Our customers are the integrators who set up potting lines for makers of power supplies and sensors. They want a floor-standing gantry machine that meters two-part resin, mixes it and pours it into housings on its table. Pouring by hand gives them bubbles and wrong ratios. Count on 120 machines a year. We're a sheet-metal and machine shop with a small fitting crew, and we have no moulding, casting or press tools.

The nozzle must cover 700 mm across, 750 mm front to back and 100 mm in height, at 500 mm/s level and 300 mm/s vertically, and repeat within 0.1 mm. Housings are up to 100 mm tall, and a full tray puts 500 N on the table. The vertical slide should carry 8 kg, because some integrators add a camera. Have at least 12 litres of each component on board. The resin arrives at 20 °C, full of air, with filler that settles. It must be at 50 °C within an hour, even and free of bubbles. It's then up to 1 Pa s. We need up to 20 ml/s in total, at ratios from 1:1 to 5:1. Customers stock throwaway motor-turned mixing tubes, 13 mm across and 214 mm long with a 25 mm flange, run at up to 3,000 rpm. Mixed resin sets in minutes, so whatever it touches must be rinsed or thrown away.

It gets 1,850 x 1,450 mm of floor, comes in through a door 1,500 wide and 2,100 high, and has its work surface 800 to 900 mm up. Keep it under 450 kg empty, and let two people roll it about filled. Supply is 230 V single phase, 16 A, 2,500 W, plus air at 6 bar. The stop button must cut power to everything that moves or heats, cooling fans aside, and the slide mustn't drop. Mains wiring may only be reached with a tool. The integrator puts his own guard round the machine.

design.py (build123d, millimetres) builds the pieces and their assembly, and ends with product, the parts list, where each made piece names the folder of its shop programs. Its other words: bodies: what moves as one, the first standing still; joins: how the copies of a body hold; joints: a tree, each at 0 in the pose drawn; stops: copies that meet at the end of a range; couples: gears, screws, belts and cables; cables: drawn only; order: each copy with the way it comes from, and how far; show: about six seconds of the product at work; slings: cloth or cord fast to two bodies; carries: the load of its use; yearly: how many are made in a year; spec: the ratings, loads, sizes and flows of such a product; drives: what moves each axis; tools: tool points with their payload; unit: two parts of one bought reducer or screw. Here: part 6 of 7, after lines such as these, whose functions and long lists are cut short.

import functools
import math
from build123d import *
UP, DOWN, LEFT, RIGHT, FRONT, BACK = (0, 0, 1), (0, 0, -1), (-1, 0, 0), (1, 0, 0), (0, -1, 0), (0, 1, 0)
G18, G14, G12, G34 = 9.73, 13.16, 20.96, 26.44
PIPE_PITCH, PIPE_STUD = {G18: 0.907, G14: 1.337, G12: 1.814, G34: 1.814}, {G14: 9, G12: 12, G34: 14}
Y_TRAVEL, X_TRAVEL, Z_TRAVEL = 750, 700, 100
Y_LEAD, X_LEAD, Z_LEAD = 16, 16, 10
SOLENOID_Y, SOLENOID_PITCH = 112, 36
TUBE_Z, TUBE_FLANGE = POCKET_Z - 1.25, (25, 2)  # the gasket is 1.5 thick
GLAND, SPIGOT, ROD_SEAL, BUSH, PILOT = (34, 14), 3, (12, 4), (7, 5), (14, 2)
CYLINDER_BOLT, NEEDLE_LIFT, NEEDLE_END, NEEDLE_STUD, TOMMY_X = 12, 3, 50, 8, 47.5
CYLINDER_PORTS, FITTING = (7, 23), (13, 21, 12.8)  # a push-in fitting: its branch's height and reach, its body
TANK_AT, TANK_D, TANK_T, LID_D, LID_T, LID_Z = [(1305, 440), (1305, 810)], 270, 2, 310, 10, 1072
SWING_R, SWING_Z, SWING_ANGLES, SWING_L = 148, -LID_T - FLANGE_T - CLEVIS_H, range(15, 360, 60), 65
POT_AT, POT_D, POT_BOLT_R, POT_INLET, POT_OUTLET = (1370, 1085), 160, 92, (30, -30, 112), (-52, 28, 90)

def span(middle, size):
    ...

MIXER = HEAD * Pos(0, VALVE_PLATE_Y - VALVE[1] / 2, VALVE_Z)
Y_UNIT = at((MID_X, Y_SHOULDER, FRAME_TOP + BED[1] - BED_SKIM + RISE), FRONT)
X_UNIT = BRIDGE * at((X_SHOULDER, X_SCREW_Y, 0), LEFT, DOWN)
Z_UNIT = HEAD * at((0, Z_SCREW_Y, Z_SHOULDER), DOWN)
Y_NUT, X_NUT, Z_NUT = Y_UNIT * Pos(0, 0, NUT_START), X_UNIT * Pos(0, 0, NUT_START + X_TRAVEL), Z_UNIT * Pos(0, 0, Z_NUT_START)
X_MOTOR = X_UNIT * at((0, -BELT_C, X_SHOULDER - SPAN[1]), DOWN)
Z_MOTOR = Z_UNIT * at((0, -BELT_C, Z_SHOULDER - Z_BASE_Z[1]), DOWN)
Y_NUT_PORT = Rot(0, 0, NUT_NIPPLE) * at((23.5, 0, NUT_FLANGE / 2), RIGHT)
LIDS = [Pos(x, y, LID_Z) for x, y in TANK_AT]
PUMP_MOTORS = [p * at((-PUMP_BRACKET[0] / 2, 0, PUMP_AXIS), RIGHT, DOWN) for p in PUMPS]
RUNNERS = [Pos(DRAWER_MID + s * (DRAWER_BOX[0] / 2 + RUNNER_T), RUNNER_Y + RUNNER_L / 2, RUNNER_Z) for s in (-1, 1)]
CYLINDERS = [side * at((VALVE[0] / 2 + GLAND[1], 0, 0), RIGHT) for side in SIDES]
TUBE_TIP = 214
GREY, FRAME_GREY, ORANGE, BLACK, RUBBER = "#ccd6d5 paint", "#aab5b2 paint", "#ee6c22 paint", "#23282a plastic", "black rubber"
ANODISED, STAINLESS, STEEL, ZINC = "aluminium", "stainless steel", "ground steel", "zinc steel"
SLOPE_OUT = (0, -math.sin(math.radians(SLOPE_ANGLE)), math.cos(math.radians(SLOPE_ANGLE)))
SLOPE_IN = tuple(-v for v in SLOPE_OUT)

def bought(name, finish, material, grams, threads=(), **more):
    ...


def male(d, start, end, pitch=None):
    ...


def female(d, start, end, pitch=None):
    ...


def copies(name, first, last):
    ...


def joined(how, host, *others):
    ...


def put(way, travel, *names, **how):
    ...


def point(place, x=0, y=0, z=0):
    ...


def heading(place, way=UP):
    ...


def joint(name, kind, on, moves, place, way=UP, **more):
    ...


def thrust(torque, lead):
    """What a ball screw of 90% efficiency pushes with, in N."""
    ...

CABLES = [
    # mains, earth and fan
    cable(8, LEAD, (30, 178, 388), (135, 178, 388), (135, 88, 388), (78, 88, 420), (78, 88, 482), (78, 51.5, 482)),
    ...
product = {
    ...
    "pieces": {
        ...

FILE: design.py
        "Z servo": bought("AC servo motor 60 mm, 200 W 230 V, 0.64 N m, 17-bit encoder, 24 V power-off brake", BLACK, "aluminium A380", 1150),
        "Z servo shaft": bought("AC servo motor 60 mm, 200 W 230 V, 0.64 N m, 17-bit encoder, 24 V power-off brake", STEEL, "steel C45", 82),
        "Cap screw M5x25": {"bought": "ISO4762 M5x25"},
        "Solenoid valve": bought("5/2 solenoid valve G1/8, spring return, 24 V 3 W", "aluminium", "aluminium A380", 220, [female(4, (x, 0, 0), (x, 0, -9)) for x in span(0, SOLENOID_PITCH)]),
        "Cap screw M4x16": {"bought": "ISO4762 M4x16"},
        "Mixer plug": bought("circular connector 16 mm, socket with keyed plug, 3 pins and leading earth, 250 V 10 A", "chrome", "brass C360", 35, [male(16, (0, 0, 0), (0, 0, -12), 1)]),
        "Encoder plug": bought("screened circular connector 16 mm, socket with keyed plug, 8 pins 30 V", BLACK, "brass C360", 35, [male(16, (0, 0, 0), (0, 0, -12), 1)]),
        "Panel nut M16": bought("panel nut M16x1", ZINC, "steel", 3, [female(16, (0, 0, 0), (0, 0, 3), 1)]),
        "Air union": bought("push-in bulkhead union for 6 mm tube, M12x1", BLACK, "brass C360", 14, [male(12, (0, 0, 0), (0, 0, -12), 1)]),
        "Cap screw M5x10": {"bought": "ISO4762 M5x10"},
        "Conduit gland": bought("gland for 48 mm corrugated conduit, M50x1.5", "#2b373d plastic", "PA6", 110, [male(50, (0, 0, 0), (0, 0, -12), 1.5)]),
        "Gland nut": bought("lock nut M50x1.5", BLACK, "PA6", 14, [female(50, (0, 0, 0), (0, 0, 7), 1.5)]),
        "Rod seal": bought("U-cup rod seal 5 x 12 x 4, FKM, 40 bar", RUBBER, "rubber FKM", 0.7),
        "Lip seal": bought("pressure shaft seal 5 x 9 x 3.6, PTFE lip on FKM, 40 bar", RUBBER, "rubber FKM", 0.3),
        "Tube gasket": bought("flat gasket 19 x 25 x 1.5, EPDM", RUBBER, "rubber EPDM", 0.4),
        "Needle bush": bought("plain bush 5 x 7 x 5, PTFE-lined bronze", "brass", "bronze", 0.8),
        "Plunger": bought("ball plunger M4 x 9, stainless, 8 to 14 N", STAINLESS, "stainless steel 304", 0.6, [male(4, (0, 0, 0.4), (0, 0, 9))]),
        "Plunger ball": bought("ball plunger M4 x 9, stainless, 8 to 14 N", STEEL, "stainless steel 420", 0.06),
        "Cap screw M4x50": {"bought": "ISO4762 M4x50"},
        "Needle cylinder": bought("compact air cylinder 20 x 5, double-acting, with stroke adjuster, inside thread M4", "#3a4042 anodised aluminium", "aluminium 6063", 95, [female(5, (0, GLAND[0] / 2, z), (0, GLAND[0] / 2 - 5, z)) for z in CYLINDER_PORTS]),
        "Cylinder rod": bought("compact air cylinder 20 x 5, double-acting, with stroke adjuster, inside thread M4", STEEL, "stainless steel 304", 9, [female(4, (0, 0, -6), (0, 0, 4))]),
        "Cap screw M4x45": {"bought": "ISO4762 M4x45"},
        "Air tee": bought("push-in run tee, stud M5, for 6 mm air hose, 10 bar", BLACK, "PBT-GF30", 9, [male(5, (0, 0, 0), (0, 0, -4))]),
        "Air elbow": bought("push-in angle fitting, stud M5, for 6 mm air hose, 10 bar", BLACK, "PBT-GF30", 6.7, [male(5, (0, 0, 0), (0, 0, -4))]),
        "Hose fitting": bought("banjo fitting G1/4 with face seals, compression nut for 12 mm PTFE hose", STAINLESS, "stainless steel 316", 105, [male(G14, (0, 0, 0), (0, 0, -8), PIPE_PITCH[G14])]),
        "Flush valve": bought("twin check valve M5 with face seal, for solvent and purge air, two 6 mm ports", BLACK, "stainless steel 316", 60, [male(5, (0, 0, 0), (0, 0, -5))]),
        "Mixer bearing inner ring": {"bought": "BEARING 625"},
        "Mixer bearing outer ring": {"bought": "BEARING 625"},
        "Mixer spacer": bought("aluminium spacer M5 x 18, 8 across", "aluminium", "aluminium 6061", 1.4),
        "Mixer coupling": bought("flexible shaft coupling 20 x 26, bores 5 and 8", "aluminium", "aluminium 6061", 18, [female(3, (-r, 0, z), (-10, 0, z)) for r, z in ((2.5, 6), (4, 20))]),
        "Mixer servo": bought("AC servo motor 40 mm, 100 W 230 V, 0.32 N m, 17-bit encoder", "#7f9090 paint", "aluminium A380", 450),
        "Mixer servo shaft": bought("AC servo motor 40 mm, 100 W 230 V, 0.32 N m, 17-bit encoder", STEEL, "steel C45", 25),
        "Cap screw M4x70": {"bought": "ISO4762 M4x70"},
        "Set screw M3x6": {"bought": "ISO4026 M3x6"},
        "Mixing tube": bought("disposable dynamic mixer 13 x 214", "#f6f6f8 plastic", "PP", 9),
        "Mixing element": bought("disposable dynamic mixer 13 x 214", "white plastic", "acetal (POM)", 4),
        "Cap screw M5x50": {"bought": "ISO4762 M5x50"},
        "Runner": bought("ball-bearing drawer slide 35 x 250, 25 kg, with hold-in detent and release lever", ZINC, "steel", 150),
        "Runner slide": bought("ball-bearing drawer slide 35 x 250, 25 kg, with hold-in detent and release lever", ZINC, "steel", 120),
        "Pull": bought("recessed pull 105 x 45, snap-in", "chrome", "ABS", 25),
        "Screen case": bought("touch screen 7 inch, 24 V 8 W, with spring clips", BLACK, "PC-ABS V0", 700),
        "Screen glass": bought("touch screen 7 inch, 24 V 8 W, with spring clips", "#5b7686 plastic", "glass", 90),
        "Thermostat": bought("temperature controller 48 x 96, 230 V, output for a solid-state relay, with spring clips", BLACK, "PC-ABS V0", 210),
        "Red rocker": bought("lit rocker switch 32 x 16, snap-in, 250 V 10 A", "#c2344a plastic", "PA6 V0", 9),
        "Yellow rocker": bought("lit rocker switch 32 x 16, snap-in, 250 V 10 A", "#e3dc8e plastic", "PA6 V0", 9),
        "Stop body": bought("emergency stop button 22 mm, mushroom 40, twist release, 2 NC", "#e0b030 plastic", "PA6 V0", 35, [male(22, (0, 0, 0), (0, 0, -16), 1)]),
        "Stop mushroom": bought("emergency stop button 22 mm, mushroom 40, twist release, 2 NC", "#e03a2a plastic", "PA6", 6),
        "Selector body": bought("selector switch 22 mm, 2 positions", "chrome", "PA6 V0", 35, [male(22, (0, 0, 0), (0, 0, -16), 1)]),
        "Selector knob": bought("selector switch 22 mm, 2 positions", BLACK, "PA6", 6),
        "Black button body": bought("push button 22 mm, black, 1 NO", "chrome", "PA6 V0", 35, [male(22, (0, 0, 0), (0, 0, -16), 1)]),
        "Black button": bought("push button 22 mm, black, 1 NO", BLACK, "PA6", 6),
        "Green button body": bought("push button 22 mm, green, 1 NO", "chrome", "PA6 V0", 35, [male(22, (0, 0, 0), (0, 0, -16), 1)]),
        "Green button": bought("push button 22 mm, green, 1 NO", "#2f9a5f plastic", "PA6", 6),
        "Solvent pot": bought("stainless pressure pot 5 l, 6 bar, with air regulator, safety valve and mounting collar", STAINLESS, "stainless steel 304", 4200,
                              [female(G14, POT_OUTLET, list(Vector(POT_OUTLET) - (0, 0, 11)), PIPE_PITCH[G14])]),
        "Solvent valve": bought("air-piloted shut-off valve G1/4, normally closed, stainless with PTFE seals", STAINLESS, "stainless steel 316", 190, [male(G14, (0, 0, 0), (0, 0, -9), PIPE_PITCH[G14])]),
        "Tank collar": bought("flat ring 269 x 296 x 4, silicone", "#9aa3a1 rubber", "silicone", 56),
        "Relief valve": bought("vacuum-tight relief valve G1/2, stainless, set to 0.5 bar", STAINLESS, "stainless steel 316", 170, [male(G12, (0, 0, 0), (0, 0, -PIPE_STUD[G12]), PIPE_PITCH[G12])]),
        "Swing bolt": bought("eye bolt DIN 444 B M8 x 65, stainless", STAINLESS, "stainless steel 304", 32, [male(8, (0, 0, SWING_L - 22), (0, 0, SWING_L))]),
        "Swing pin": bought("hinge pin 8 x 20 with head and clip groove, stainless", STAINLESS, "stainless steel 304", 10),
        "Swing clip": {"bought": "DIN6799 6"},
        "Heater mat": bought("silicone heater mat 230 V 500 W with thermocouple and thermal fuse, self-adhesive", "#c8552f rubber", "silicone", 350),
        "Bottom valve": bought("ball valve G3/4 with compression fitting for 20 mm hose, stainless", STAINLESS, "stainless steel 316", 330, [male(G34, (0, 0, 0), (0, 0, -PIPE_STUD[G34]), PIPE_PITCH[G34])]),
        "Bottom valve lever": bought("ball valve G3/4 with compression fitting for 20 mm hose, stainless", "red plastic", "PA6", 15),
        "Cap screw M8x12": {"bought": "ISO4762 M8x12"},
        "Shaft seal": bought("shaft seal 15 x 26 x 7, FKM", RUBBER, "rubber FKM", 4),
        "Hub O ring": bought("O-ring 35 x 2.5, FKM", RUBBER, "rubber FKM", 1),
        "Stirrer bearing inner ring": {"bought": "BEARING 6002"},
        "Stirrer bearing outer ring": {"bought": "BEARING 6002"},
        "Bonded seal M5": bought("bonded seal M5, 5.7 x 9 x 1, stainless with an FKM lip", STAINLESS, "stainless steel 316", 0.3),
        "Stainless screw M5x16": bought("ISO4762 M5x16", STAINLESS, "stainless steel 304", 3.8),
        "Lid O ring": bought("O-ring 270 x 3.55, FKM", RUBBER, "rubber FKM", 16),
        "Refill valve": bought("air-driven ball valve G1/2, stainless, spring return", STAINLESS, "stainless steel 316", 420, [male(G12, (0, 0, 0), (0, 0, -PIPE_STUD[G12]), PIPE_PITCH[G12])]),
        "Refill actuator": bought("air-driven ball valve G1/2, stainless, spring return", "#a9aeaa paint", "aluminium 6063", 520),
        "Refill caps": bought("air-driven ball valve G1/2, stainless, spring return", "#d9564e paint", "aluminium A380", 90),
        "Vent valve": bought("three-way ball valve G1/4, stainless, with compression fitting for 6 mm hose and a drying breather", STAINLESS, "stainless steel 316", 140, [male(G14, (0, 0, 0), (0, 0, -PIPE_STUD[G14]), PIPE_PITCH[G14])]),
        "Vent valve lever": bought("three-way ball valve G1/4, stainless, with compression fitting for 6 mm hose and a drying breather", BLACK, "PA6", 15),
        "Gauge": bought("vacuum and pressure gauge 44 mm, G1/4, -1 to 1.5 bar", STAINLESS, "stainless steel 304", 80, [male(G14, (0, 0, 0), (0, 0, -9), PIPE_PITCH[G14])]),
        "Sight glass": bought("sight glass and filler plug G3/4", STAINLESS, "stainless steel 304", 90, [male(G34, (0, 0, 0), (0, 0, -9), PIPE_PITCH[G34])]),
        "Level switch": bought("float switch with two floats, M10, 24 V", STAINLESS, "stainless steel 316", 130, [male(10, (0, 0, 8), (0, 0, -LID_T))]),
        "Bonded seal M10": bought("bonded seal M10, 10.7 x 16 x 1.5, stainless with an FKM lip", STAINLESS, "stainless steel 316", 1),
        "Spring pin": bought("spring pin ISO 8752 5 x 28, stainless", STAINLESS, "stainless spring steel 301", 3),
        "Bonded seal M6": bought("bonded seal M6, 6.7 x 11 x 1, stainless with an FKM lip", STAINLESS, "stainless steel 316", 0.3),
        "Stainless screw M6x20": bought("ISO4762 M6x20", STAINLESS, "stainless steel 304", 6.5),
        "Stirrer motor": bought("induction gear motor 90 mm, 230 V 120 W, offset gearbox 30:1, with fan and capacitor", "#1f5274 paint", "aluminium A380", 4500),
        "Stirrer output": bought("induction gear motor 90 mm, 230 V 120 W, offset gearbox 30:1, with fan and capacitor", STEEL, "steel C45", 110),
        "Cap screw M6x90": {"bought": "ISO4762 M6x90"},
        "Set screw M5x6": {"bought": "ISO4026 M5x6"},
        "Eye nut": bought("eye nut DIN 582 M8, stainless", STAINLESS, "stainless steel 304", 45, [female(8, (0, 0, 0), (0, 0, 8.5))]),
    },
    "bodies": {
        "frame": ["Base rail-1"],
        "pump a": ["Pump motor shaft-1", "Coupling-1", "Gear pump shaft-1", *copies("Set screw M5x8", 1, 2)],
        "pump b": ["Pump motor shaft-2", "Coupling-2", "Gear pump shaft-2", *copies("Set screw M5x8", 3, 4)],
        "y screw": [
            "Bearing spacer-1", "Coupling-3", *copies("Set screw M5x8", 5, 6), "Y ball screw-1", "Thrust bearing inner ring-1", "Thrust bearing inner ring-4", "Lock nut-1",
            "End bearing inner ring-1", "E clip-1", "Y servo shaft-1", "Key-1",
        ],
        "bridge": [
            "Left cover-1", "Right cover-1", "Beam cover-1", "Beam back-1", "X trough-1", "Fixed block-2", "Floating block-2", "Nut housing-1", *copies("Bridge foot", 1, 2),
            "Cross member-1", *copies("Upright", 1, 2), "Beam-1", "Nut packer-1", "Bearing cap-2", "Chain bracket-1", *copies("Clinch nut M4", 33, 38),
            *copies("Button screw M4x10", 5, 6), "Grommet-1", *copies("Button screw M4x8", 27, 44), "Y ball nut-1", *copies("Cap screw M5x20", 1, 4),
            *copies("Cap screw M5x20", 45, 60), "Thrust bearing outer ring-2", "Thrust bearing outer ring-5", *copies("Cap screw M4x12", 5, 8), "End bearing outer ring-2",
            *copies("Photo switch", 3, 4), *copies("Y block", 1, 4), *copies("Cap screw M3x16", 5, 8),
            *copies("Cap screw M5x45", 5, 8), *copies("Cap screw M5x30", 1, 8), *copies("Dowel", 1, 2), *copies("Dowel", 5, 6), *copies("Cap screw M6x30", 1, 16),
            *copies("Cap screw M6x25", 1, 8), *copies("X rail", 1, 2), *copies("Cap screw M4x20", 1, 30), "X servo-1", *copies("Washer M5", 1, 4), "Belt-1", *copies("Nut M5", 1, 4),
            "Beacon base-1", "Beacon lens-1", "Panel nut M12-1", *copies("Grease nipple M6", 1, 4), "Grease nipple M6-5", "Cable bush-1", "Blanking plug-1", *copies("Y buffer post", 1, 2), *copies("X buffer post", 1, 2),
            *copies("Buffer base", 1, 8), *copies("Buffer", 1, 8), *copies("Earth lock washer", 4, 6), *copies("Earth lug", 4, 6), *copies("Button screw M4x8", 24, 26),
            "Earth stud-2", "Earth lock washer-7", "Earth lug-7", "Nut M4-5",
        ],
        "x screw": [
            "Bearing spacer-2", "X ball screw-1", "Thrust bearing inner ring-2", "Thrust bearing inner ring-5", "Lock nut-2", "End bearing inner ring-2", "E clip-2", "Screw pulley-1",
            "Set screw M4x6-1", "Key-2",
        ],
        "carriage": [
            "Left cheek-1", "Right cheek-1", "Hood-1", "Fixed block-3", "Floating block-3", "Nut housing-2", "Saddle-1", "Z base-1", "Z motor plate-1", "Bearing cap-3",
            "Chain bracket-2", *copies("Clinch nut M4", 39, 40), "Grommet-2", *copies("Button screw M4x8", 47, 54), *copies("Cap screw M5x16", 21, 28), "X ball nut-1",
            *copies("Cap screw M5x20", 5, 8), *copies("Cap screw M5x20", 61, 64), "Thrust bearing outer ring-3", "Thrust bearing outer ring-6", *copies("Cap screw M4x12", 9, 28),
            "End bearing outer ring-3", *copies("Photo switch", 5, 6), *copies("Stop pin", 1, 2), *copies("Stop jacket", 1, 2), *copies("Cap screw M3x16", 9, 12),
            *copies("Cap screw M5x45", 9, 12), *copies("Dowel", 3, 4), *copies("X block", 1, 4), *copies("Cap screw M4x20", 31, 38), *copies("Washer M5", 5, 8), "Belt-2",
            *copies("Nut M5", 5, 8), *copies("Panel nut M12", 2, 3), *copies("Z rail", 1, 2), "Z servo-1", *copies("Cap screw M5x25", 1, 4), "Solenoid valve-1",
            *copies("Cap screw M4x16", 1, 2), "Mixer plug-1", "Panel nut M16-1", *copies("Air union", 1, 2), "Encoder plug-1", "Panel nut M16-2", "Cheek cover-1", *copies("Clinch nut M4", 41, 44),
            *copies("Button screw M4x8", 55, 58), *copies("Grease nipple M4", 1, 4), *copies("Earth lock washer", 8, 9), *copies("Earth lug", 8, 9), *copies("Button screw M4x8", 45, 46),
            "Earth stud-3", "Earth lock washer-10", "Earth lug-10", "Nut M4-6",
        ],
        "z screw": [
            "Bearing spacer-3", "Z ball screw-1", "Thrust bearing inner ring-3", "Thrust bearing inner ring-6", "Lock nut-3", "End bearing inner ring-3", "E clip-3", "Screw pulley-2",
            "Set screw M4x6-3", "Key-3",
        ],
        "slide": [
            "Nut housing-3", *copies("Riser", 1, 2), "Tube guide-1", *copies("Gland plate", 1, 2), "Mixer mount-1", "Valve plate-1", "Conduit bracket-1", "Valve body-1",
            "Mixer nut-1", *copies("Cap screw M5x16", 29, 38), "Z ball nut-1", *copies("Cap screw M5x20", 9, 12), *copies("Z block", 1, 4), *copies("Cap screw M4x10", 1, 16),
            *copies("Cap screw M5x10", 1, 2), "Conduit gland-1", "Gland nut-1", *copies("Rod seal", 1, 2), "Lip seal-1", *copies("Needle cylinder", 1, 2),
            *copies("Cap screw M4x45", 1, 2), *copies("Air tee", 1, 2), *copies("Air elbow", 1, 2), *copies("Hose fitting", 1, 2), "Flush valve-1", "Mixer bearing outer ring-1",
            "Mixer servo-1", *copies("Cap screw M4x70", 1, 2), "Mixing tube-1", *copies("Cap screw M5x50", 1, 2), "Mixer bearing outer ring-2", "Tube gasket-1", *copies("Needle seat", 1, 2),
            *copies("Needle bush", 1, 2), *copies("Cap screw M4x50", 1, 4), *copies("Plunger", 1, 2), *copies("Plunger ball", 1, 2),
        ],
        "x rotor": ["X servo shaft-1", "Motor pulley-1", "Set screw M4x6-2"],
        "z rotor": ["Motor pulley-2", "Set screw M4x6-4", "Z servo shaft-1"],
        "needle a": ["Needle-1", "Cylinder rod-1"],
        "needle b": ["Needle-2", "Cylinder rod-2"],
        "mixer": [
            "Mixer shaft-1", "Mixer bearing inner ring-1", "Mixer bearing inner ring-2", "Mixer spacer-1", "Mixer coupling-1", "Mixer servo shaft-1", *copies("Set screw M3x6", 1, 2), "Mixing element-1",
        ],
        "drawer": [
            "Drawer front-1", "Drawer box-1", *copies("Clinch nut M4", 45, 48), *copies("Button screw M4x6", 9, 12), *copies("Runner slide", 1, 2), "Pull-1",
        ],
        "stirrer a": [
            "Stirrer shaft-1", "Stirrer sleeve-1", *copies("Paddle", 1, 2), "Stirrer bearing inner ring-1", "Stirrer bearing inner ring-3", "Spring pin-1", "Stirrer output-1",
            "Set screw M5x6-1",
        ],
        "stirrer b": [
            "Stirrer shaft-2", "Stirrer sleeve-2", *copies("Paddle", 3, 4), "Stirrer bearing inner ring-2", "Stirrer bearing inner ring-4", "Spring pin-2", "Stirrer output-2",
            "Set screw M5x6-2",
        ],
    },
    "joins": [
        *joined("weld", "Base rail-1", *copies("Base end", 1, 2), *copies("Cross tube", 1, 2), *copies("Foot plate", 1, 2), "Post-1", "Post-3", "Post-5", "Floor-1"),
        *joined("weld", "Base rail-2", *copies("Base end", 1, 2), *copies("Cross tube", 1, 2), *copies("Foot plate", 3, 4), "Post-2", "Post-4", "Post-6", "Floor-1"),
        *joined("weld", "Base end-1", "Foot plate-1", "Foot plate-3", "Floor-1"), *joined("weld", "Base end-2", "Foot plate-2", "Foot plate-4", "Floor-1"),
        *joined("weld", "Foot plate-1", "Weld nut-1"), *joined("weld", "Foot plate-2", "Weld nut-2"), *joined("weld", "Foot plate-3", "Weld nut-3"),
        *joined("weld", "Foot plate-4", "Weld nut-4"), *joined("weld", "Cross tube-1", "Floor-1"), *joined("weld", "Cross tube-2", "Floor-1"),
        *joined("press", "Floor-1", *copies("Clinch nut M6", 1, 14)),
        *joined("weld", "Floor-1", "Panel rail-1", "Partition-1", "Left wall-1", "Right wall-1", "Rear wall-1", "Console front-1", "Corner panel-1"),
        *joined("weld", "Post-1", "Top rail-1"), *joined("weld", "Post-3", "Top rail-1", "Partition-1"), *joined("weld", "Post-5", "Top rail-1"),
        *joined("weld", "Post-2", "Top rail-2"), *joined("weld", "Post-4", "Top rail-2", "Partition-1"), *joined("weld", "Post-6", "Top rail-2"),
        *joined("weld", "Top rail-1", *copies("Girder", 1, 4), "Screw bed-1", "Wiring guard-1", "Drawer roof-1", "Left wall-1", "Right wall-1"), *joined("weld", "Drawer roof-1", *copies("Runner bracket", 1, 2)),
        *joined("weld", "Top rail-2", *copies("Girder", 1, 4), "Screw bed-1", "Wiring guard-1", "Left wall-1", "Right wall-1"),
        *joined("weld", "Girder-1", "Rail seat-1", "Wiring guard-1", "Panel rail-2", *copies("Stub", 1, 2), "Front band-1"),
        *joined("weld", "Girder-2", "Rail seat-2", "Wiring guard-1", "Panel rail-2", *copies("Stub", 3, 4), "Front band-1"), *joined("weld", "Girder-3", "Tank shelf-1", "Console wall-1"),
        *joined("weld", "Girder-4", "Tank shelf-1"), *joined("press", "Runner bracket-1", *copies("Clinch nut M4", 1, 2)),
        *joined("press", "Runner bracket-2", *copies("Clinch nut M4", 3, 4)), *joined("weld", "Stub-1", "End bearer-1"), *joined("weld", "Stub-3", "End bearer-1"),
        *joined("weld", "Stub-2", "End bearer-2"), *joined("weld", "Stub-4", "End bearer-2"), *joined("weld", "Partition-1", "Y trough-1"),
        *joined("weld", "End bearer-1", "Console wall-1", "Left wall-1"), *joined("weld", "End bearer-2", "Console wall-1", "Left wall-1"),
        *joined("press", "Console wall-1", *copies("Clinch nut M4", 5, 10)), *joined("weld", "Console wall-1", "Bellows ledge-1"),
        *joined("weld", "Left wall-1", "Recess liner-1", "Earth stud-1", "Rear wall-1", "Front band-1", "Corner panel-1"),
        *joined("press", "Recess liner-1", *copies("Clinch nut M5", 1, 2)), *joined("press", "Right wall-1", *copies("Clinch nut M4", 11, 16), *copies("Clinch nut M4", 17, 22)),
        *joined("weld", "Right wall-1", "Rear wall-1", "Console front-1"), *joined("weld", "Console wall-1", "Rear wall-1", "Console front-1"),
        *joined("press", "Rear wall-1", *copies("Clinch nut M4", 23, 32)), *joined("weld", "Console front-1", "Front band-1"),
        *joined("weld", "Front band-1", *copies("Door hook", 1, 2)), *joined("crimp", "End bearer-1", "Rivet nut-1", "Rivet nut-3", "Rivet nut-5", "Rivet nut-7"),
        *joined("crimp", "End bearer-2", "Rivet nut-2", "Rivet nut-4", "Rivet nut-6", "Rivet nut-8"),
        *joined("crimp", "Panel rail-1", "Rivet nut-9", "Rivet nut-11", "Rivet nut-13"), *joined("crimp", "Panel rail-2", "Rivet nut-10", "Rivet nut-12", "Rivet nut-14"),
        *joined("snap", "Left wall-1", "Mains inlet-1"), *joined("weld", "Switch box-1", "Long earth stud-1"), *joined("press", "Isolator-1", "Isolator handle-1"),
        *joined("snap", "Partition-1", *copies("Large grommet", 1, 2)), *joined("snap", "Tank shelf-1", *copies("Shelf grommet", 1, 2)),
        *joined("snap", "Recess liner-1", "Small grommet-1"),
        *joined("snap", "Wiring guard-1", *copies("Small grommet", 7, 8), "Grommet-3"),
        *joined("press", "Wiring guard-1", *copies("Clinch nut M4", 49, 64)),
        *joined("clamp", "DIN rail-1", "Fuse row-1", "Terminal row-1", "PLC-1", "Motor starter-1", "Safety relay-1", "Contactor-1", "Breaker-1"),
        *joined("press", "Y ball screw-1", "End bearing inner ring-1", "Key-1"), *joined("press", "X ball screw-1", "End bearing inner ring-2", "Key-2"),
        *joined("press", "Z ball screw-1", "End bearing inner ring-3", "Key-3"), *joined("snap", "Y ball screw-1", "E clip-1"), *joined("snap", "X ball screw-1", "E clip-2"),
        *joined("snap", "Z ball screw-1", "E clip-3"), *joined("press", "Bridge foot-2", *copies("Dowel", 1, 2)), *joined("crimp", "Table bearer-1", *copies("Rivet nut", 15, 18)),
        *joined("crimp", "Table bearer-2", *copies("Rivet nut", 19, 22)), *joined("press", "Saddle-1", *copies("Dowel", 3, 4)),
        *joined("press", "Bridge foot-1", *copies("Dowel", 5, 6)), *joined("weld", "Beam back-1", "X trough-1", "Earth stud-2"), *joined("press", "Beam back-1", *copies("Clinch nut M4", 33, 38)),
        *joined("snap", "Beam back-1", "Grommet-1", "Blanking plug-1"), *joined("weld", "Hood-1", "Left cheek-1", "Right cheek-1", "Earth stud-3"), *joined("press", "Hood-1", *copies("Clinch nut M4", 39, 40)),
        *joined("snap", "Hood-1", "Grommet-2"), *joined("press", "Valve body-1", *copies("Rod seal", 1, 2), "Lip seal-1", *copies("Needle seat", 1, 2)),
        *joined("press", "Mixer shaft-1", "Mixer bearing inner ring-1", "Mixer bearing inner ring-2"), *joined("press", "Drawer box-1", *copies("Clinch nut M4", 45, 48)),
        *joined("weld", "Drawer box-1", "Drawer front-1"), *joined("snap", "Drawer front-1", "Pull-1"), *joined("press", "Tank deck-1", *copies("Clinch nut M5", 3, 6)),
        *joined("weld", "Console top-1", "Earth stud-4"), *joined("weld", "Tank deck-1", "Earth stud-5"), *joined("snap", "Tank deck-1", *copies("Small grommet", 2, 6)),
        *joined("snap", "Console top-1", "Screen case-1", *copies("Thermostat", 1, 2), "Red rocker-1", "Yellow rocker-1"),
        *joined("weld", "Tank bottom-1", "Tank outlet-1", "Earth stud-6", "Tank shell-1"), *joined("weld", "Tank bottom-2", "Tank outlet-2", "Earth stud-7", "Tank shell-2"),
        *joined("weld", "Tank shell-1", "Tank foot ring-1", "Tank flange-1", *copies("Clevis", 1, 6)),
        *joined("weld", "Tank shell-2", "Tank foot ring-2", "Tank flange-2", *copies("Clevis", 7, 12)), *joined("snap", "Swing pin-1", "Swing clip-1"),
        *joined("snap", "Swing pin-2", "Swing clip-2"), *joined("snap", "Swing pin-3", "Swing clip-3"), *joined("snap", "Swing pin-4", "Swing clip-4"),
        *joined("snap", "Swing pin-5", "Swing clip-5"), *joined("snap", "Swing pin-6", "Swing clip-6"), *joined("snap", "Swing pin-7", "Swing clip-7"),
        *joined("snap", "Swing pin-8", "Swing clip-8"), *joined("snap", "Swing pin-9", "Swing clip-9"), *joined("snap", "Swing pin-10", "Swing clip-10"),
        *joined("snap", "Swing pin-11", "Swing clip-11"), *joined("snap", "Swing pin-12", "Swing clip-12"), *joined("glue", "Tank shell-1", "Heater mat-1"),
        *joined("glue", "Tank shell-2", "Heater mat-2"), *joined("weld", "Stirrer shaft-1", *copies("Paddle", 1, 2)), *joined("weld", "Stirrer shaft-2", *copies("Paddle", 3, 4)),
        *joined("press", "Stirrer hub-1", "Shaft seal-1", "Hub O ring-1", "Stirrer bearing outer ring-1", "Stirrer bearing outer ring-3"),
        *joined("press", "Stirrer hub-2", "Shaft seal-2", "Hub O ring-2", "Stirrer bearing outer ring-2", "Stirrer bearing outer ring-4"),
        *joined("press", "Stirrer shaft-1", "Stirrer bearing inner ring-1", "Stirrer bearing inner ring-3"),
        *joined("press", "Stirrer shaft-2", "Stirrer bearing inner ring-2", "Stirrer bearing inner ring-4"), *joined("press", "Stirrer sleeve-1", "Spring pin-1"),
        *joined("press", "Stirrer sleeve-2", "Spring pin-2"), *joined("weld", "Door-1", "Earth stud-8", *copies("Door pin", 1, 2)), *joined("snap", "Door-1", *copies("Pull", 2, 3)),
        *joined("press", "Door-1", *copies("Clinch nut M6", 15, 16)), *joined("press", "Right cheek-1", *copies("Clinch nut M4", 41, 44)), *joined("press", "Upright-1", "Cable bush-1"),
        *joined("weld", "Tank flange-1", *copies("Clevis", 1, 6)), *joined("weld", "Tank flange-2", *copies("Clevis", 7, 12)),
        *joined("press", "Tank shell-1", "Tank collar-1"), *joined("press", "Tank shell-2", "Tank collar-2"), *joined("press", "Gland plate-1", "Needle bush-1"),
        *joined("press", "Gland plate-2", "Needle bush-2"), *joined("glue", "Table-1", "Cup holder-1"), *joined("rests", "Cup holder-1", "Purge cup-1"),
        *joined("glue", "Front band-1", "Front bellows-1"), *joined("glue", "Rear wall-1", "Rear bellows-1"), *joined("glue", "Right cover-1", "Front bellows-1", "Rear bellows-1"),
    ],
    "joints": [
        joint("Y", "slide", "frame", "bridge", Y_NUT, range=[0, Y_TRAVEL]),
        joint("X", "slide", "bridge", "carriage", X_NUT, DOWN, range=[0, X_TRAVEL]),
        joint("Z", "slide", "carriage", "slide", Z_NUT, range=[0, Z_TRAVEL]),
        joint("y screw", "hinge", "frame", "y screw", Y_UNIT),
        joint("x screw", "hinge", "bridge", "x screw", X_UNIT),
        joint("z screw", "hinge", "carriage", "z screw", Z_UNIT),
        joint("x rotor", "hinge", "bridge", "x rotor", X_MOTOR, DOWN),
        joint("z rotor", "hinge", "carriage", "z rotor", Z_MOTOR, DOWN),
        joint("mixer", "hinge", "slide", "mixer", MIXER),
        *[joint(f"needle {s}", "slide", "slide", f"needle {s}", place, range=[0, NEEDLE_LIFT]) for s, place in zip("ab", CYLINDERS)],
        *[joint(f"pump {s}", "hinge", "frame", f"pump {s}", place) for s, place in zip("ab", PUMP_MOTORS)],
        *[joint(f"stirrer {s}", "hinge", "frame", f"stirrer {s}", place) for s, place in zip("ab", LIDS)],
        joint("drawer", "slide", "frame", "drawer", RUNNERS[0], FRONT, range=[0, 180], comes_out=True, holds_by="hand"),
    ],
    "stops": [{"joint": "drawer", "at": 0, "between": ["Runner slide-1", "Runner-1"]}],
    "slings": [["Front bellows-1", "frame", "bridge"], ["Rear bellows-1", "frame", "bridge"]],
    "couples": [
        {"follows": "y screw", "drive": "Y", "ratio": -360 / Y_LEAD, "between": ["Y ball screw-1", "Y ball nut-1"], "unit": True},
        {"follows": "x screw", "drive": "X", "ratio": 360 / X_LEAD, "between": ["X ball screw-1", "X ball nut-1"], "unit": True},
        {"follows": "z screw", "drive": "Z", "ratio": -360 / Z_LEAD, "between": ["Z ball screw-1", "Z ball nut-1"], "unit": True},
        {"follows": "x rotor", "drive": "x screw", "between": ["Motor pulley-1", "Screw pulley-1"], "belt": "Belt-1"},
        {"follows": "z rotor", "drive": "z screw", "between": ["Motor pulley-2", "Screw pulley-2"], "belt": "Belt-2"},
    ],
    "drives": [
        {"joint": "Y", "by": ["Y servo-1", "Y servo shaft-1"], "rated": thrust(1.27, Y_LEAD), "peak": thrust(3.8, Y_LEAD), "speed": 500},
        {"joint": "X", "by": ["X servo-1", "X servo shaft-1"], "rated": thrust(0.64, X_LEAD), "peak": thrust(1.9, X_LEAD), "speed": 500},
        {"joint": "Z", "by": ["Z servo-1", "Z servo shaft-1"], "rated": thrust(0.64, Z_LEAD), "peak": thrust(1.9, Z_LEAD), "speed": 300, "brake": True},
        {"joint": "mixer", "by": ["Mixer servo-1", "Mixer servo shaft-1"], "rated": 0.32, "peak": 0.95, "speed": 18000},
        *[{"joint": f"needle {s}", "by": [f"Needle cylinder-{k}", f"Cylinder rod-{k}"], "rated": 140, "peak": 155, "speed": 100} for k, s in enumerate("ab", 1)],
        *[{"joint": f"pump {s}", "by": [f"Pump motor-{k}", f"Pump motor shaft-{k}"], "rated": 6, "peak": 10, "speed": 720} for k, s in enumerate("ab", 1)],
        *[{"joint": f"stirrer {s}", "by": [f"Stirrer motor-{k}", f"Stirrer output-{k}"], "rated": 16, "peak": 20, "speed": 270} for k, s in enumerate("ab", 1)],
    ],
    "tools": [{"on": "Mixing tube-1", "at": point(MIXER, z=TUBE_Z - TUBE_TIP), "payload_kg": 8}],
    "carries": [{"on": ["Work plate-1"], "newtons": 500}],
    "cables": CABLES,
    # The needles, the set screws, the servos' nuts and the bearing caps' screws go in with thread lock.
    "order": [
        put(UP, 60, "Base rail-1"), put(UP, 60, *copies("Base end", 1, 2)), put(UP, 60, *copies("Cross tube", 1, 2)), put(UP, 60, "Base rail-2"),
        put(DOWN, 30, *copies("Foot plate", 1, 4)), put(DOWN, 30, *copies("Weld nut", 1, 4)), put(UP, 30, *copies("Post", 1, 6)),
        {"group": "floor", "steps": [
            put(UP, 30, "Floor-1"), put(DOWN, 8, *copies("Clinch nut M6", 1, 14)),
        ]},
        put(UP, 520, "@floor"), put(UP, 30, *copies("Top rail", 1, 2)), put(UP, 30, *copies("Girder", 1, 4)), put(UP, 30, "Screw bed-1"), put(UP, 30, *copies("Rail seat", 1, 2)),
        put(LEFT, 1000, *copies("Panel rail", 1, 2)),
        {"group": "wiring guard", "steps": [
            put(UP, 30, "Wiring guard-1"), put(UP, 8, *copies("Clinch nut M4", 49, 64)),
        ]},
        put(UP, 100, "@wiring guard"), put(UP, 150, "Tank shelf-1"), put(FRONT, 300, "Drawer roof-1"),
        {"group": "left runner bracket", "steps": [
            put(UP, 30, "Runner bracket-1"), put(LEFT, 8, *copies("Clinch nut M4", 1, 2)),
        ]},
        put(FRONT, 300, "@left runner bracket"),
        {"group": "right runner bracket", "steps": [
            put(UP, 30, "Runner bracket-2"), put(RIGHT, 8, *copies("Clinch nut M4", 3, 4)),
        ]},
        put(FRONT, 300, "@right runner bracket"), put(UP, 30, *copies("Stub", 1, 4)), put(UP, 30, *copies("End bearer", 1, 2)), put(FRONT, 1200, "Partition-1"),
        put(FRONT, 800, "Y trough-1"),
        {"group": "console wall", "steps": [
            put(UP, 30, "Console wall-1"), put(DOWN, 8, *copies("Clinch nut M4", 5, 10)), put(LEFT, 30, "Bellows ledge-1"),
        ]},
        put(UP, 320, "@console wall"),
        {"group": "left wall", "steps": [
            put(UP, 30, "Left wall-1"), put(RIGHT, 30, "Recess liner-1"), put(RIGHT, 8, *copies("Clinch nut M5", 1, 2)), put(RIGHT, 30, "Earth stud-1"),
        ]},
        put(LEFT, 150, "@left wall"),
        {"group": "right wall", "steps": [
            put(UP, 30, "Right wall-1"), put(DOWN, 8, *copies("Clinch nut M4", 11, 16)), put(LEFT, 8, *copies("Clinch nut M4", 17, 22)),
        ]},
        put(RIGHT, 50, "@right wall"),
        {"group": "rear wall", "steps": [
            put(UP, 30, "Rear wall-1"), put(FRONT, 8, *copies("Clinch nut M4", 23, 28)), put(FRONT, 8, *copies("Clinch nut M4", 29, 32)),
        ]},
        put(BACK, 130, "@rear wall"), put(FRONT, 130, "Console front-1"),
        {"group": "front band", "steps": [
            put(UP, 30, "Front band-1"), put(DOWN, 30, *copies("Door hook", 1, 2)),
        ]},
        put(FRONT, 50, "@front band"), put(FRONT, 130, "Corner panel-1"), put(UP, 30, *copies("Rivet nut", 1, 8)), put(FRONT, 30, *copies("Rivet nut", 9, 14)),
        put(RIGHT, 14, "Earth lock washer-1"), put(RIGHT, 14, "Earth lug-1"), put(RIGHT, 14, "Nut M4-1"),
        {"group": "foot 1", "steps": [
            put(UP, 30, "Levelling foot-1", "Foot pad-1"), put(UP, 50, "Foot nut-1"),
        ]},
        put(DOWN, 45, "@foot 1"),
        {"group": "foot 2", "steps": [
            put(UP, 30, "Levelling foot-2", "Foot pad-2"), put(UP, 50, "Foot nut-2"),
        ]},
        put(DOWN, 45, "@foot 2"),
        {"group": "foot 3", "steps": [
            put(UP, 30, "Levelling foot-3", "Foot pad-3"), put(UP, 50, "Foot nut-3"),
        ]},
        put(DOWN, 45, "@foot 3"),
        {"group": "foot 4", "steps": [
            put(UP, 30, "Levelling foot-4", "Foot pad-4"), put(UP, 50, "Foot nut-4"),
        ]},
        put(DOWN, 45, "@foot 4"), put(DOWN, 10, *copies("Castor fork", 1, 4), *copies("Castor wheel", 1, 4)),
        put(DOWN, 16, *copies("Cap screw M6x12", 1, 8), path=[(0, 0, -16), (0, -70, 0), (1500, 0, 0)]),
        put(DOWN, 16, *copies("Cap screw M6x12", 9, 16), path=[(0, 0, -16), (0, 70, 0), (1500, 0, 0)]),
        put(RIGHT, 30, "Fan frame-1", "Fan rotor-1", path=[(0, 130, 0), (300, 0, 0), (0, -450, 0)]), put(LEFT, 14, *copies("Button screw M4x10", 1, 4)),
        put(LEFT, 40, "Mains inlet-1"), put(FRONT, 30, "Isolator-1", path=[(0, 50, 0), (250, 0, 0), (0, -200, 0)]),
        {"group": "switch box", "steps": [
            put(BACK, 30, "Switch box-1"), put(BACK, 30, "Long earth stud-1"), put(BACK, 30, "Nut M4-2"),
        ]},
        put(FRONT, 50, "@switch box"), put(FRONT, 30, "Panel nut M22-1"), put(FRONT, 30, "Isolator handle-1"),
        put(BACK, 30, "Nut M4-3", path=[(0, 60, 0), (250, 0, 0), (0, -200, 0)]), put(BACK, 14, "Earth lock washer-2", path=[(0, 60, 0), (250, 0, 0), (0, -200, 0)]),
        put(BACK, 14, "Earth lug-2", path=[(0, 60, 0), (250, 0, 0), (0, -200, 0)]), put(BACK, 14, "Nut M4-4", path=[(0, 60, 0), (250, 0, 0), (0, -200, 0)]),
        put(LEFT, 120, "Air set-1"), put(LEFT, 30, "Air gauge-1"), put(BACK, 12, "Inlet elbow-1"), put(LEFT, 40, "Air plug-1"), put(LEFT, 12, *copies("Cap screw M5x8", 1, 2)),
        put(LEFT, 10, *copies("Large grommet", 1, 2)), put(UP, 12, *copies("Shelf grommet", 1, 2)), put(LEFT, 10, "Small grommet-1"), put(UP, 10, *copies("Small grommet", 7, 8), "Grommet-3"),
        put(DOWN, 30, *copies("Guard cover", 1, 4), path=[(0, 0, -100), (50, 0, 0), (0, -1200, 0)]),
        put(DOWN, 12, *copies("Button screw M4x8", 87, 102), path=[(0, 0, -100), (50, 0, 0), (0, -1200, 0)]), put(BACK, 30, "Exhaust union-1"),
        put(FRONT, 14, "Panel nut M20-1"), put(UP, 90, "Drip tray-1", path=[(0, 0, 90), (500, 0, 0)]),
        {"group": "pump a", "steps": [
            put(UP, 30, "Pump bracket-1"), put(LEFT, 60, "Pump motor-1", "Pump motor shaft-1"), put(LEFT, 20, *copies("Cap screw M5x16", 1, 4)), put(RIGHT, 90, "Coupling-1"),
            put(RIGHT, 60, "Gear pump-1", "Gear pump shaft-1"), put(RIGHT, 20, *copies("Cap screw M5x16", 9, 12)), put(UP, 12, *copies("Set screw M5x8", 1, 2)), put(RIGHT, 12, "Pressure sensor-1"),
        ]},
        put(UP, 100, "@pump a", path=[(0, 0, 100), (0, 60, 0), (500, 0, 0)]),
        {"group": "pump b", "steps": [
            put(UP, 30, "Pump bracket-2"), put(LEFT, 60, "Pump motor-2", "Pump motor shaft-2"), put(LEFT, 20, *copies("Cap screw M5x16", 5, 8)), put(RIGHT, 90, "Coupling-2"),
            put(RIGHT, 60, "Gear pump-2", "Gear pump shaft-2"), put(RIGHT, 20, *copies("Cap screw M5x16", 13, 16)), put(UP, 12, *copies("Set screw M5x8", 3, 4)), put(RIGHT, 12, "Pressure sensor-2"),
        ]},
        put(UP, 100, "@pump b", path=[(0, 0, 100), (0, -60, 0), (500, 0, 0)]), put(UP, 20, *copies("Cap screw M6x16", 1, 8)),
        put(UP, 240, "Vacuum pump-1", path=[(0, 0, 240), (0, 500, 0)]), put(UP, 280, "Valve island-1", path=[(0, 0, 280), (-200, 0, 0), (0, 500, 0)]),
        put(UP, 16, *copies("Cap screw M6x12", 17, 22), path=[(0, 0, 240), (-100, 0, 0), (0, 500, 0)]), put(UP, 12, "Vacuum trap-1"),
        {"group": "controls", "steps": [
            put(FRONT, 30, "Backplate-1"), put(FRONT, 30, *copies("Servo drive", 1, 4)), put(FRONT, 30, *copies("Stepper drive", 1, 2)), put(FRONT, 30, "Supply 48 V-1"),
            put(FRONT, 30, "Supply 24 V-1"), put(FRONT, 30, "Motion controller-1"), put(FRONT, 30, *copies("Heater relay", 1, 2)), put(FRONT, 12, *copies("Button screw M4x8", 1, 22)),
            put(FRONT, 30, "DIN rail-1"), put(FRONT, 30, "Wiring duct-1"), put(FRONT, 10, *copies("Button screw M4x6", 1, 4)), put(LEFT, 470, "Fuse row-1"),
            put(LEFT, 425, "Terminal row-1"), put(LEFT, 315, "PLC-1"), put(LEFT, 218, "Motor starter-1"), put(LEFT, 182, "Safety relay-1"), put(LEFT, 144, "Contactor-1"), put(LEFT, 98, "Breaker-1"),
            put(FRONT, 30, "Earth lock washer-3"), put(FRONT, 30, "Earth lug-3"), put(FRONT, 12, "Button screw M4x8-23"), put(FRONT, 30, *copies("Standoff", 1, 4)),
            put(FRONT, 30, "Interface board-1"), put(FRONT, 10, *copies("Cap screw M3x6", 1, 4)),
        ]},
        put(FRONT, 480, "@controls", path=[(0, -40, 0), (12, 0, 0), (0, -440, 0)]), put(FRONT, 24, *copies("Cap screw M6x20", 1, 6)), put(UP, 100, *copies("Y rail", 1, 2)), put(UP, 24, *copies("Cap screw M5x20", 13, 44)),
        put(FRONT, 950, "Y block-1"), put(FRONT, 865, "Y block-2"), put(FRONT, 950, "Y block-3"), put(FRONT, 865, "Y block-4"),
        put(BACK, 8, "Grease nipple M6-1", "Grease nipple M6-3"), put(FRONT, 8, "Grease nipple M6-2", "Grease nipple M6-4"), put(UP, 30, *copies("Photo switch", 1, 2)), put(UP, 20, *copies("Cap screw M3x16", 1, 4)),

        {"group": "y screw unit", "steps": [
            put(FRONT, 30, "Y ball screw-1", "Y ball nut-1"), put(FRONT, 880, "Nut housing-1"), put(BACK, 21, *copies("Cap screw M5x20", 1, 4)), put(heading(Y_NUT * Y_NUT_PORT), 8, "Grease nipple M6-5"),
            {"group": "y fixed bearing", "steps": [
                put(FRONT, 30, "Fixed block-1"), put(BACK, 30, "Thrust bearing outer ring-1", "Thrust bearing inner ring-1"),
                put(BACK, 30, "Thrust bearing outer ring-4", "Thrust bearing inner ring-4"), put(BACK, 30, "Bearing cap-1"), put(BACK, 16, *copies("Cap screw M4x12", 1, 4)),
            ]},
            put(BACK, 90, "@y fixed bearing"), put(BACK, 70, "Bearing spacer-1"), put(BACK, 60, "Lock nut-1"), put(FRONT, 30, "End bearing inner ring-1", "End bearing outer ring-1"),
            put(LEFT, 30, "E clip-1"), put(FRONT, 30, "Floating block-1"), put(DOWN, 10, "Key-1"), put(BACK, 30, "Coupling-3"), put(UP, 12, "Set screw M5x8-5"),
            {"group": "y motor", "steps": [
                put(FRONT, 30, "Y motor mount-1"), put(BACK, 40, "Y servo-1", "Y servo shaft-1"), put(BACK, 20, *copies("Cap screw M5x16", 17, 20)),
            ]},
            put(BACK, 50, "@y motor"), put(UP, 12, "Set screw M5x8-6"),
        ]},
        put(UP, 8, "@y screw unit", path=[(0, 0, 16), (0, 1200, 0)]), put(UP, 49, *copies("Cap screw M5x45", 1, 4)), put(UP, 16, *copies("Cap screw M5x12", 1, 4)),
        put(UP, 30, "Nut packer-1"), put(UP, 220, "Cross member-1"), put(UP, 34, *copies("Cap screw M5x30", 1, 4)),
        {"group": "left foot", "steps": [
            put(UP, 30, "Bridge foot-1"), put(FRONT, 12, "Y buffer post-1"), put(FRONT, 12, "Buffer base-1", "Buffer-1"), put(BACK, 12, "Buffer base-3", "Buffer-3"),
        ]},
        put(UP, 80, "@left foot"),
        {"group": "right leg", "steps": [
            put(UP, 30, "Bridge foot-2"), put(RIGHT, 30, *copies("Dowel", 1, 2)), put(RIGHT, 40, "Upright-1"), put(RIGHT, 34, *copies("Cap screw M6x30", 1, 4)),
            put(RIGHT, 30, "Chain bracket-1"), put(RIGHT, 14, *copies("Button screw M4x10", 5, 6)), put(LEFT, 20, "Cable bush-1"), put(FRONT, 12, "Y buffer post-2"),
            put(FRONT, 12, "Buffer base-2", "Buffer-2"), put(BACK, 12, "Buffer base-4", "Buffer-4"), put(LEFT, 12, *copies("Buffer base", 7, 8), *copies("Buffer", 7, 8)),
        ]},
        put(UP, 260, "@right leg"), put(UP, 24, *copies("Cap screw M5x20", 45, 60)), put(UP, 29, *copies("Cap screw M6x25", 1, 8)),
        {"group": "table", "steps": [
            put(UP, 30, "Table-1"),
            {"group": "left bearer", "steps": [
                put(UP, 30, "Table bearer-1"), put(UP, 30, *copies("Rivet nut", 15, 18)),
            ]},
            put(DOWN, 30, "@left bearer"),
            {"group": "right bearer", "steps": [
                put(UP, 30, "Table bearer-2"), put(UP, 30, *copies("Rivet nut", 19, 22)),
            ]},
            put(DOWN, 30, "@right bearer"), put(UP, 34, *copies("Countersunk screw M6x30", 1, 8)),
        ]},
        put(UP, 420, "@table"), put(UP, 34, *copies("Countersunk screw M6x30", 9, 16)), put(UP, 30, "Work plate-1"), put(UP, 24, *copies("Countersunk screw M6x20", 1, 4)),
        put(UP, 60, "Cup holder-1"), put(UP, 60, "Purge cup-1"),
        {"group": "beam", "steps": [
            put(UP, 30, "Beam-1"), put(FRONT, 30, *copies("X rail", 1, 2)), put(FRONT, 24, *copies("Cap screw M4x20", 1, 30)), put(LEFT, 300, "X block-1"),
            put(LEFT, 300, "X block-2"), put(LEFT, 300, "X block-3"), put(LEFT, 300, "X block-4"), put(RIGHT, 8, *copies("Grease nipple M4", 1, 2)), put(LEFT, 8, *copies("Grease nipple M4", 3, 4)),
            put(BACK, 10, *copies("Earth lock washer", 4, 6)), put(BACK, 10, *copies("Earth lug", 4, 6)), put(BACK, 12, *copies("Button screw M4x8", 24, 26)),
            put(FRONT, 30, *copies("Photo switch", 3, 4)), put(FRONT, 20, *copies("Cap screw M3x16", 5, 8)),
            {"group": "x screw unit", "steps": [
                put(LEFT, 30, "X ball screw-1", "X ball nut-1"), put(LEFT, 880, "Nut housing-2"), put(RIGHT, 21, *copies("Cap screw M5x20", 5, 8)),
                {"group": "x fixed bearing", "steps": [
                    put(LEFT, 30, "Fixed block-2"), put(RIGHT, 30, "Thrust bearing outer ring-2", "Thrust bearing inner ring-2"),
                    put(RIGHT, 30, "Thrust bearing outer ring-5", "Thrust bearing inner ring-5"), put(RIGHT, 30, "Bearing cap-2"), put(RIGHT, 16, *copies("Cap screw M4x12", 5, 8)),
                ]},
                put(RIGHT, 90, "@x fixed bearing"), put(RIGHT, 70, "Bearing spacer-2"), put(RIGHT, 60, "Lock nut-2"), put(DOWN, 10, "Key-2"),
                put(LEFT, 30, "End bearing inner ring-2", "End bearing outer ring-2"), put(UP, 30, "E clip-2"), put(LEFT, 30, "Floating block-2"),
            ]},
            put(FRONT, 80, "@x screw unit"), put(FRONT, 49, *copies("Cap screw M5x45", 5, 8)), put(FRONT, 30, "Saddle-1"), put(FRONT, 16, *copies("Cap screw M4x12", 13, 28)),
            put(FRONT, 20, *copies("Cap screw M5x16", 21, 24)), put(FRONT, 30, *copies("Dowel", 3, 4)),
        ]},
        put(LEFT, 60, "@beam"), put(LEFT, 30, *copies("Dowel", 5, 6)),
        {"group": "left upright", "steps": [
            put(UP, 30, "Upright-2"), put(RIGHT, 12, *copies("X buffer post", 1, 2)), put(RIGHT, 12, *copies("Buffer base", 5, 6), *copies("Buffer", 5, 6)),
        ]},
        put(LEFT, 110, "@left upright"), put(LEFT, 34, *copies("Cap screw M6x30", 5, 8)),
        put(LEFT, 34, *copies("Cap screw M6x30", 9, 12)), put(RIGHT, 34, *copies("Cap screw M6x30", 13, 16)), put(LEFT, 40, "X servo-1", "X servo shaft-1"),
        put(LEFT, 34, *copies("Cap screw M5x30", 5, 6), path=[(-34, 0, 0), (0, 0, 80)]), put(LEFT, 34, *copies("Cap screw M5x30", 7, 8), path=[(-34, 0, 0), (0, 0, -80)]),
        put(RIGHT, 10, *copies("Washer M5", 1, 4)), put(RIGHT, 10, *copies("Nut M5", 1, 4)), put(RIGHT, 30, "Screw pulley-1"), put(UP, 10, "Set screw M4x6-1"),
        put(RIGHT, 30, "Motor pulley-1"), put(UP, 10, "Set screw M4x6-2"), put(RIGHT, 30, "Belt-1", in_place="wound"), put(FRONT, 170, "Beam cover-1"),
        {"group": "beam back", "steps": [
            put(UP, 30, "Beam back-1"), put(BACK, 30, "X trough-1"), put(UP, 8, *copies("Clinch nut M4", 33, 35)), put(DOWN, 8, *copies("Clinch nut M4", 36, 38)),
            put(BACK, 10, "Grommet-1"), put(BACK, 10, "Blanking plug-1"), put(FRONT, 30, "Earth stud-2"), put(FRONT, 14, "Earth lock washer-7"), put(FRONT, 14, "Earth lug-7"), put(FRONT, 14, "Nut M4-5"),
        ]},
        put(BACK, 40, "@beam back"), put(DOWN, 12, *copies("Button screw M4x8", 27, 32)), put(UP, 12, *copies("Button screw M4x8", 33, 38)), put(LEFT, 60, "Left cover-1"),
        {"group": "right cover", "steps": [
            put(UP, 30, "Right cover-1"), put(UP, 30, "Beacon base-1", "Beacon lens-1"), put(DOWN, 30, "Panel nut M12-1"),
        ]},
        put(UP, 430, "@right cover"), put(BACK, 12, *copies("Button screw M4x8", 39, 42)), put(UP, 12, *copies("Button screw M4x8", 43, 44)), put(UP, 30, "Front bellows-1", "Rear bellows-1"),
        put(FRONT, 30, "Z base-1"), put(BACK, 10, *copies("Earth lock washer", 8, 9)), put(BACK, 10, *copies("Earth lug", 8, 9)), put(BACK, 12, *copies("Button screw M4x8", 45, 46)),
        put(FRONT, 20, *copies("Cap screw M5x16", 25, 28)), put(FRONT, 30, *copies("Z rail", 1, 2)), put(FRONT, 24, *copies("Cap screw M4x20", 31, 38)), put(UP, 200, "Z block-1"),
        put(UP, 200, "Z block-2"), put(UP, 200, "Z block-3"), put(UP, 200, "Z block-4"), put(FRONT, 30, *copies("Stop pin", 1, 2), *copies("Stop jacket", 1, 2)),
        put(FRONT, 30, *copies("Photo switch", 5, 6)), put(FRONT, 20, *copies("Cap screw M3x16", 9, 12)),
        {"group": "z screw unit", "steps": [
            put(DOWN, 30, "Z ball screw-1", "Z ball nut-1"), put(DOWN, 860, "Nut housing-3"), put(UP, 21, *copies("Cap screw M5x20", 9, 12)),
            {"group": "z fixed bearing", "steps": [
                put(DOWN, 30, "Fixed block-3"), put(UP, 30, "Thrust bearing outer ring-3", "Thrust bearing inner ring-3"),
                put(UP, 30, "Thrust bearing outer ring-6", "Thrust bearing inner ring-6"), put(UP, 30, "Bearing cap-3"), put(UP, 16, *copies("Cap screw M4x12", 9, 12)),
            ]},
            put(UP, 90, "@z fixed bearing"), put(UP, 70, "Bearing spacer-3"), put(UP, 60, "Lock nut-3"), put(RIGHT, 10, "Key-3"), put(DOWN, 30, "End bearing inner ring-3", "End bearing outer ring-3"),
            put(LEFT, 30, "E clip-3"), put(DOWN, 30, "Floating block-3"),
        ]},
        put(FRONT, 80, "@z screw unit"), put(FRONT, 49, *copies("Cap screw M5x45", 9, 12)), put(FRONT, 30, *copies("Riser", 1, 2)),
        put(FRONT, 14, *copies("Cap screw M4x10", 1, 16)),
        {"group": "z motor", "steps": [
            put(UP, 30, "Z motor plate-1"), put(DOWN, 40, "Z servo-1", "Z servo shaft-1"), put(DOWN, 29, *copies("Cap screw M5x25", 1, 4)), put(UP, 10, *copies("Washer M5", 5, 8)),
            put(UP, 10, *copies("Nut M5", 5, 8)), put(DOWN, 30, "Solenoid valve-1"), put(UP, 20, *copies("Cap screw M4x16", 1, 2)),
        ]},
        put(UP, 140, "@z motor"), put(UP, 24, *copies("Cap screw M5x20", 61, 64)), put(UP, 30, "Screw pulley-2"), put(LEFT, 10, "Set screw M4x6-3"), put(UP, 30, "Motor pulley-2"),
        put(LEFT, 10, "Set screw M4x6-4"), put(UP, 30, "Belt-2", in_place="wound"),
        {"group": "z housing", "steps": [
            put(UP, 30, "Hood-1"), put(LEFT, 30, "Left cheek-1"), put(RIGHT, 30, "Right cheek-1"), put(FRONT, 8, *copies("Clinch nut M4", 39, 40)), put(BACK, 30, "Chain bracket-2"),
            put(BACK, 12, *copies("Button screw M4x8", 47, 48)), put(BACK, 10, "Grommet-2"), put(LEFT, 30, "Mixer plug-1"), put(RIGHT, 15, "Panel nut M16-1"),
            put(LEFT, 30, *copies("Air union", 1, 2)), put(RIGHT, 15, *copies("Panel nut M12", 2, 3)), put(LEFT, 30, "Encoder plug-1"), put(RIGHT, 15, "Panel nut M16-2"),
            put(LEFT, 8, *copies("Clinch nut M4", 41, 44)), put(FRONT, 30, "Earth stud-3"), put(FRONT, 14, "Earth lock washer-10"), put(FRONT, 14, "Earth lug-10"), put(FRONT, 14, "Nut M4-6"),
        ]},
        put(UP, 380, "@z housing"), put(LEFT, 12, *copies("Button screw M4x8", 49, 51)), put(RIGHT, 12, *copies("Button screw M4x8", 52, 54)), put(RIGHT, 30, "Cheek cover-1"),
        put(RIGHT, 12, *copies("Button screw M4x8", 55, 58)), put(FRONT, 30, "Valve plate-1"),
        put(FRONT, 20, *copies("Cap screw M5x16", 29, 38)), put(FRONT, 30, "Conduit bracket-1"), put(FRONT, 14, *copies("Cap screw M5x10", 1, 2)), put(UP, 30, "Conduit gland-1"),
        put(DOWN, 14, "Gland nut-1"),
        {"group": "valve", "steps": [
            put(UP, 30, "Valve body-1"), put(LEFT, 40, "Needle seat-1"), put(RIGHT, 40, "Needle seat-2"), put(LEFT, 30, "Rod seal-1"), put(RIGHT, 30, "Rod seal-2"), put(DOWN, 30, "Lip seal-1"),
            {"group": "left gland", "steps": [put(UP, 30, "Gland plate-1"), put(RIGHT, 10, "Needle bush-1")]},
            {"group": "right gland", "steps": [put(UP, 30, "Gland plate-2"), put(LEFT, 10, "Needle bush-2")]},
            {"group": "left needle", "steps": [
                put(UP, 30, "Needle cylinder-1", "Cylinder rod-1"), put(RIGHT, 12, "Needle-1"),
            ]},
            {"group": "right needle", "steps": [
                put(UP, 30, "Needle cylinder-2", "Cylinder rod-2"), put(LEFT, 12, "Needle-2"),
            ]},
            put(LEFT, 30, "@left gland"), put(RIGHT, 30, "@right gland"), put(LEFT, 50, "@left needle"), put(RIGHT, 50, "@right needle"),
            put(LEFT, 54, *copies("Cap screw M4x50", 1, 2)), put(RIGHT, 54, *copies("Cap screw M4x50", 3, 4)), put(UP, 10, *copies("Air tee", 1, 2)), put(UP, 10, *copies("Air elbow", 1, 2)),
            put(FRONT, 30, "Flush valve-1"), put(FRONT, 30, *copies("Hose fitting", 1, 2)), put(UP, 70, "Mixer shaft-1"), put(UP, 45, "Mixer bearing inner ring-2", "Mixer bearing outer ring-2"),
            put(UP, 40, "Mixer bearing inner ring-1", "Mixer bearing outer ring-1"), put(UP, 35, "Mixer spacer-1"), put(UP, 50, "Mixer mount-1"), put(UP, 50, "Mixer coupling-1"),
            put(UP, 30, "Mixer servo-1", "Mixer servo shaft-1"), put(UP, 74, *copies("Cap screw M4x70", 1, 2)), put(FRONT, 10, *copies("Set screw M3x6", 1, 2)),
            put(DOWN, 30, "Tube gasket-1"), put(DOWN, 30, "Mixing tube-1", "Mixing element-1"), put(DOWN, 230, "Mixer nut-1"),
        ]},
        put(FRONT, 60, "@valve"), put(FRONT, 54, *copies("Cap screw M5x50", 1, 2)),
        {"group": "tube guide", "steps": [
            put(UP, 30, "Tube guide-1"), put(LEFT, 12, "Plunger-1", "Plunger ball-1"), put(RIGHT, 12, "Plunger-2", "Plunger ball-2"),
        ]},
        put(DOWN, 50, "@tube guide"), put(FRONT, 49, *copies("Cap screw M4x45", 1, 2)),
        put(FRONT, 290, *copies("Runner", 1, 2)), put(RIGHT, 10, *copies("Button screw M4x6", 5, 6)), put(LEFT, 10, *copies("Button screw M4x6", 7, 8)),
        {"group": "drawer", "steps": [
            put(UP, 30, "Drawer box-1"), put(RIGHT, 8, *copies("Clinch nut M4", 45, 46)), put(LEFT, 8, *copies("Clinch nut M4", 47, 48)), put(FRONT, 30, "Drawer front-1"),
            put(FRONT, 30, "Pull-1"), put(LEFT, 30, "Runner slide-1"), put(RIGHT, 30, "Runner slide-2"), put(LEFT, 10, *copies("Button screw M4x6", 9, 10)),
            put(RIGHT, 10, *copies("Button screw M4x6", 11, 12)),
        ]},
        put(FRONT, 300, "@drawer"),
        {"group": "tank deck", "steps": [
            put(UP, 30, "Tank deck-1"), put(DOWN, 8, *copies("Clinch nut M5", 3, 6)), put(DOWN, 30, "Earth stud-5"), put(DOWN, 14, "Earth lock washer-12"),
            put(DOWN, 14, "Earth lug-12"), put(DOWN, 14, "Nut M4-8"), put(UP, 30, "Conduit gland-2"), put(DOWN, 30, "Gland nut-2"), put(UP, 10, *copies("Small grommet", 2, 6)),
        ]},
        put(UP, 250, "@tank deck"),
        {"group": "console", "steps": [
            put(UP, 30, "Console top-1"), put(DOWN, 30, "Earth stud-4"), put(DOWN, 14, "Earth lock washer-11"), put(DOWN, 14, "Earth lug-11"), put(DOWN, 14, "Nut M4-7"),
            put(SLOPE_OUT, 50, "Screen case-1", "Screen glass-1"), put(SLOPE_OUT, 90, *copies("Thermostat", 1, 2)),
            put(SLOPE_OUT, 30, "Red rocker-1"), put(SLOPE_OUT, 30, "Yellow rocker-1"), put(SLOPE_OUT, 60, "Stop body-1", "Stop mushroom-1"),
            put(SLOPE_OUT, 60, "Selector body-1", "Selector knob-1"), put(SLOPE_OUT, 60, *copies("Black button body", 1, 2), *copies("Black button", 1, 2)),
            put(SLOPE_OUT, 60, *copies("Green button body", 1, 2), *copies("Green button", 1, 2)), put(SLOPE_IN, 60, *copies("Panel nut M22", 2, 7)),
        ]},
        put(UP, 250, "@console"), put(UP, 12, *copies("Button screw M4x8", 59, 70)), put(UP, 220, "Solvent pot-1"), put(UP, 14, *copies("Cap screw M5x10", 3, 6)), put(UP, 30, "Solvent valve-1"),
        {"group": "tank a", "steps": [
            put(UP, 30, "Tank bottom-1"), put(DOWN, 30, "Tank outlet-1"), put((-0.269, 0.0, -0.963), 30, "Earth stud-6"), put(UP, 90, "Tank shell-1"),
            put(DOWN, 30, "Tank foot ring-1"), put(UP, 30, "Tank flange-1"), put(DOWN, 30, *copies("Clevis", 1, 6)), put((0.966, 0.259, 0.0), 30, "Swing bolt-1"),
            put((0.259, 0.966, 0.0), 30, "Swing bolt-2"), put((-0.707, 0.707, 0.0), 30, "Swing bolt-3"), put((-0.966, -0.259, 0.0), 30, "Swing bolt-4"),
            put((-0.259, -0.966, 0.0), 30, "Swing bolt-5"), put((0.707, -0.707, 0.0), 30, "Swing bolt-6"), put((0.259, -0.966, 0.0), 26, "Swing pin-1"),
            put((0.966, -0.259, 0.0), 26, "Swing pin-2"), put((0.707, 0.707, 0.0), 26, "Swing pin-3"), put((-0.259, 0.966, 0.0), 26, "Swing pin-4"),
            put((-0.966, 0.259, 0.0), 26, "Swing pin-5"), put((-0.707, -0.707, 0.0), 26, "Swing pin-6"), put((0.966, 0.259, 0.0), 14, "Swing clip-1"),
            put((0.259, 0.966, 0.0), 14, "Swing clip-2"), put((-0.707, 0.707, 0.0), 14, "Swing clip-3"), put((-0.966, -0.259, 0.0), 14, "Swing clip-4"),
            put((-0.259, -0.966, 0.0), 14, "Swing clip-5"), put((0.707, -0.707, 0.0), 14, "Swing clip-6"), put(DOWN, 380, "Tank collar-1"),
            put(UP, 30, "Heater mat-1", in_place="wound"),
            put((-0.269, 0.0, -0.963), 14, "Earth lock washer-13"), put((-0.269, 0.0, -0.963), 14, "Earth lug-13"), put((-0.269, 0.0, -0.963), 14, "Nut M4-9"),
            put(DOWN, 30, "Bottom valve-1", "Bottom valve lever-1"),
        ]},
        put(UP, 450, "@tank a"),
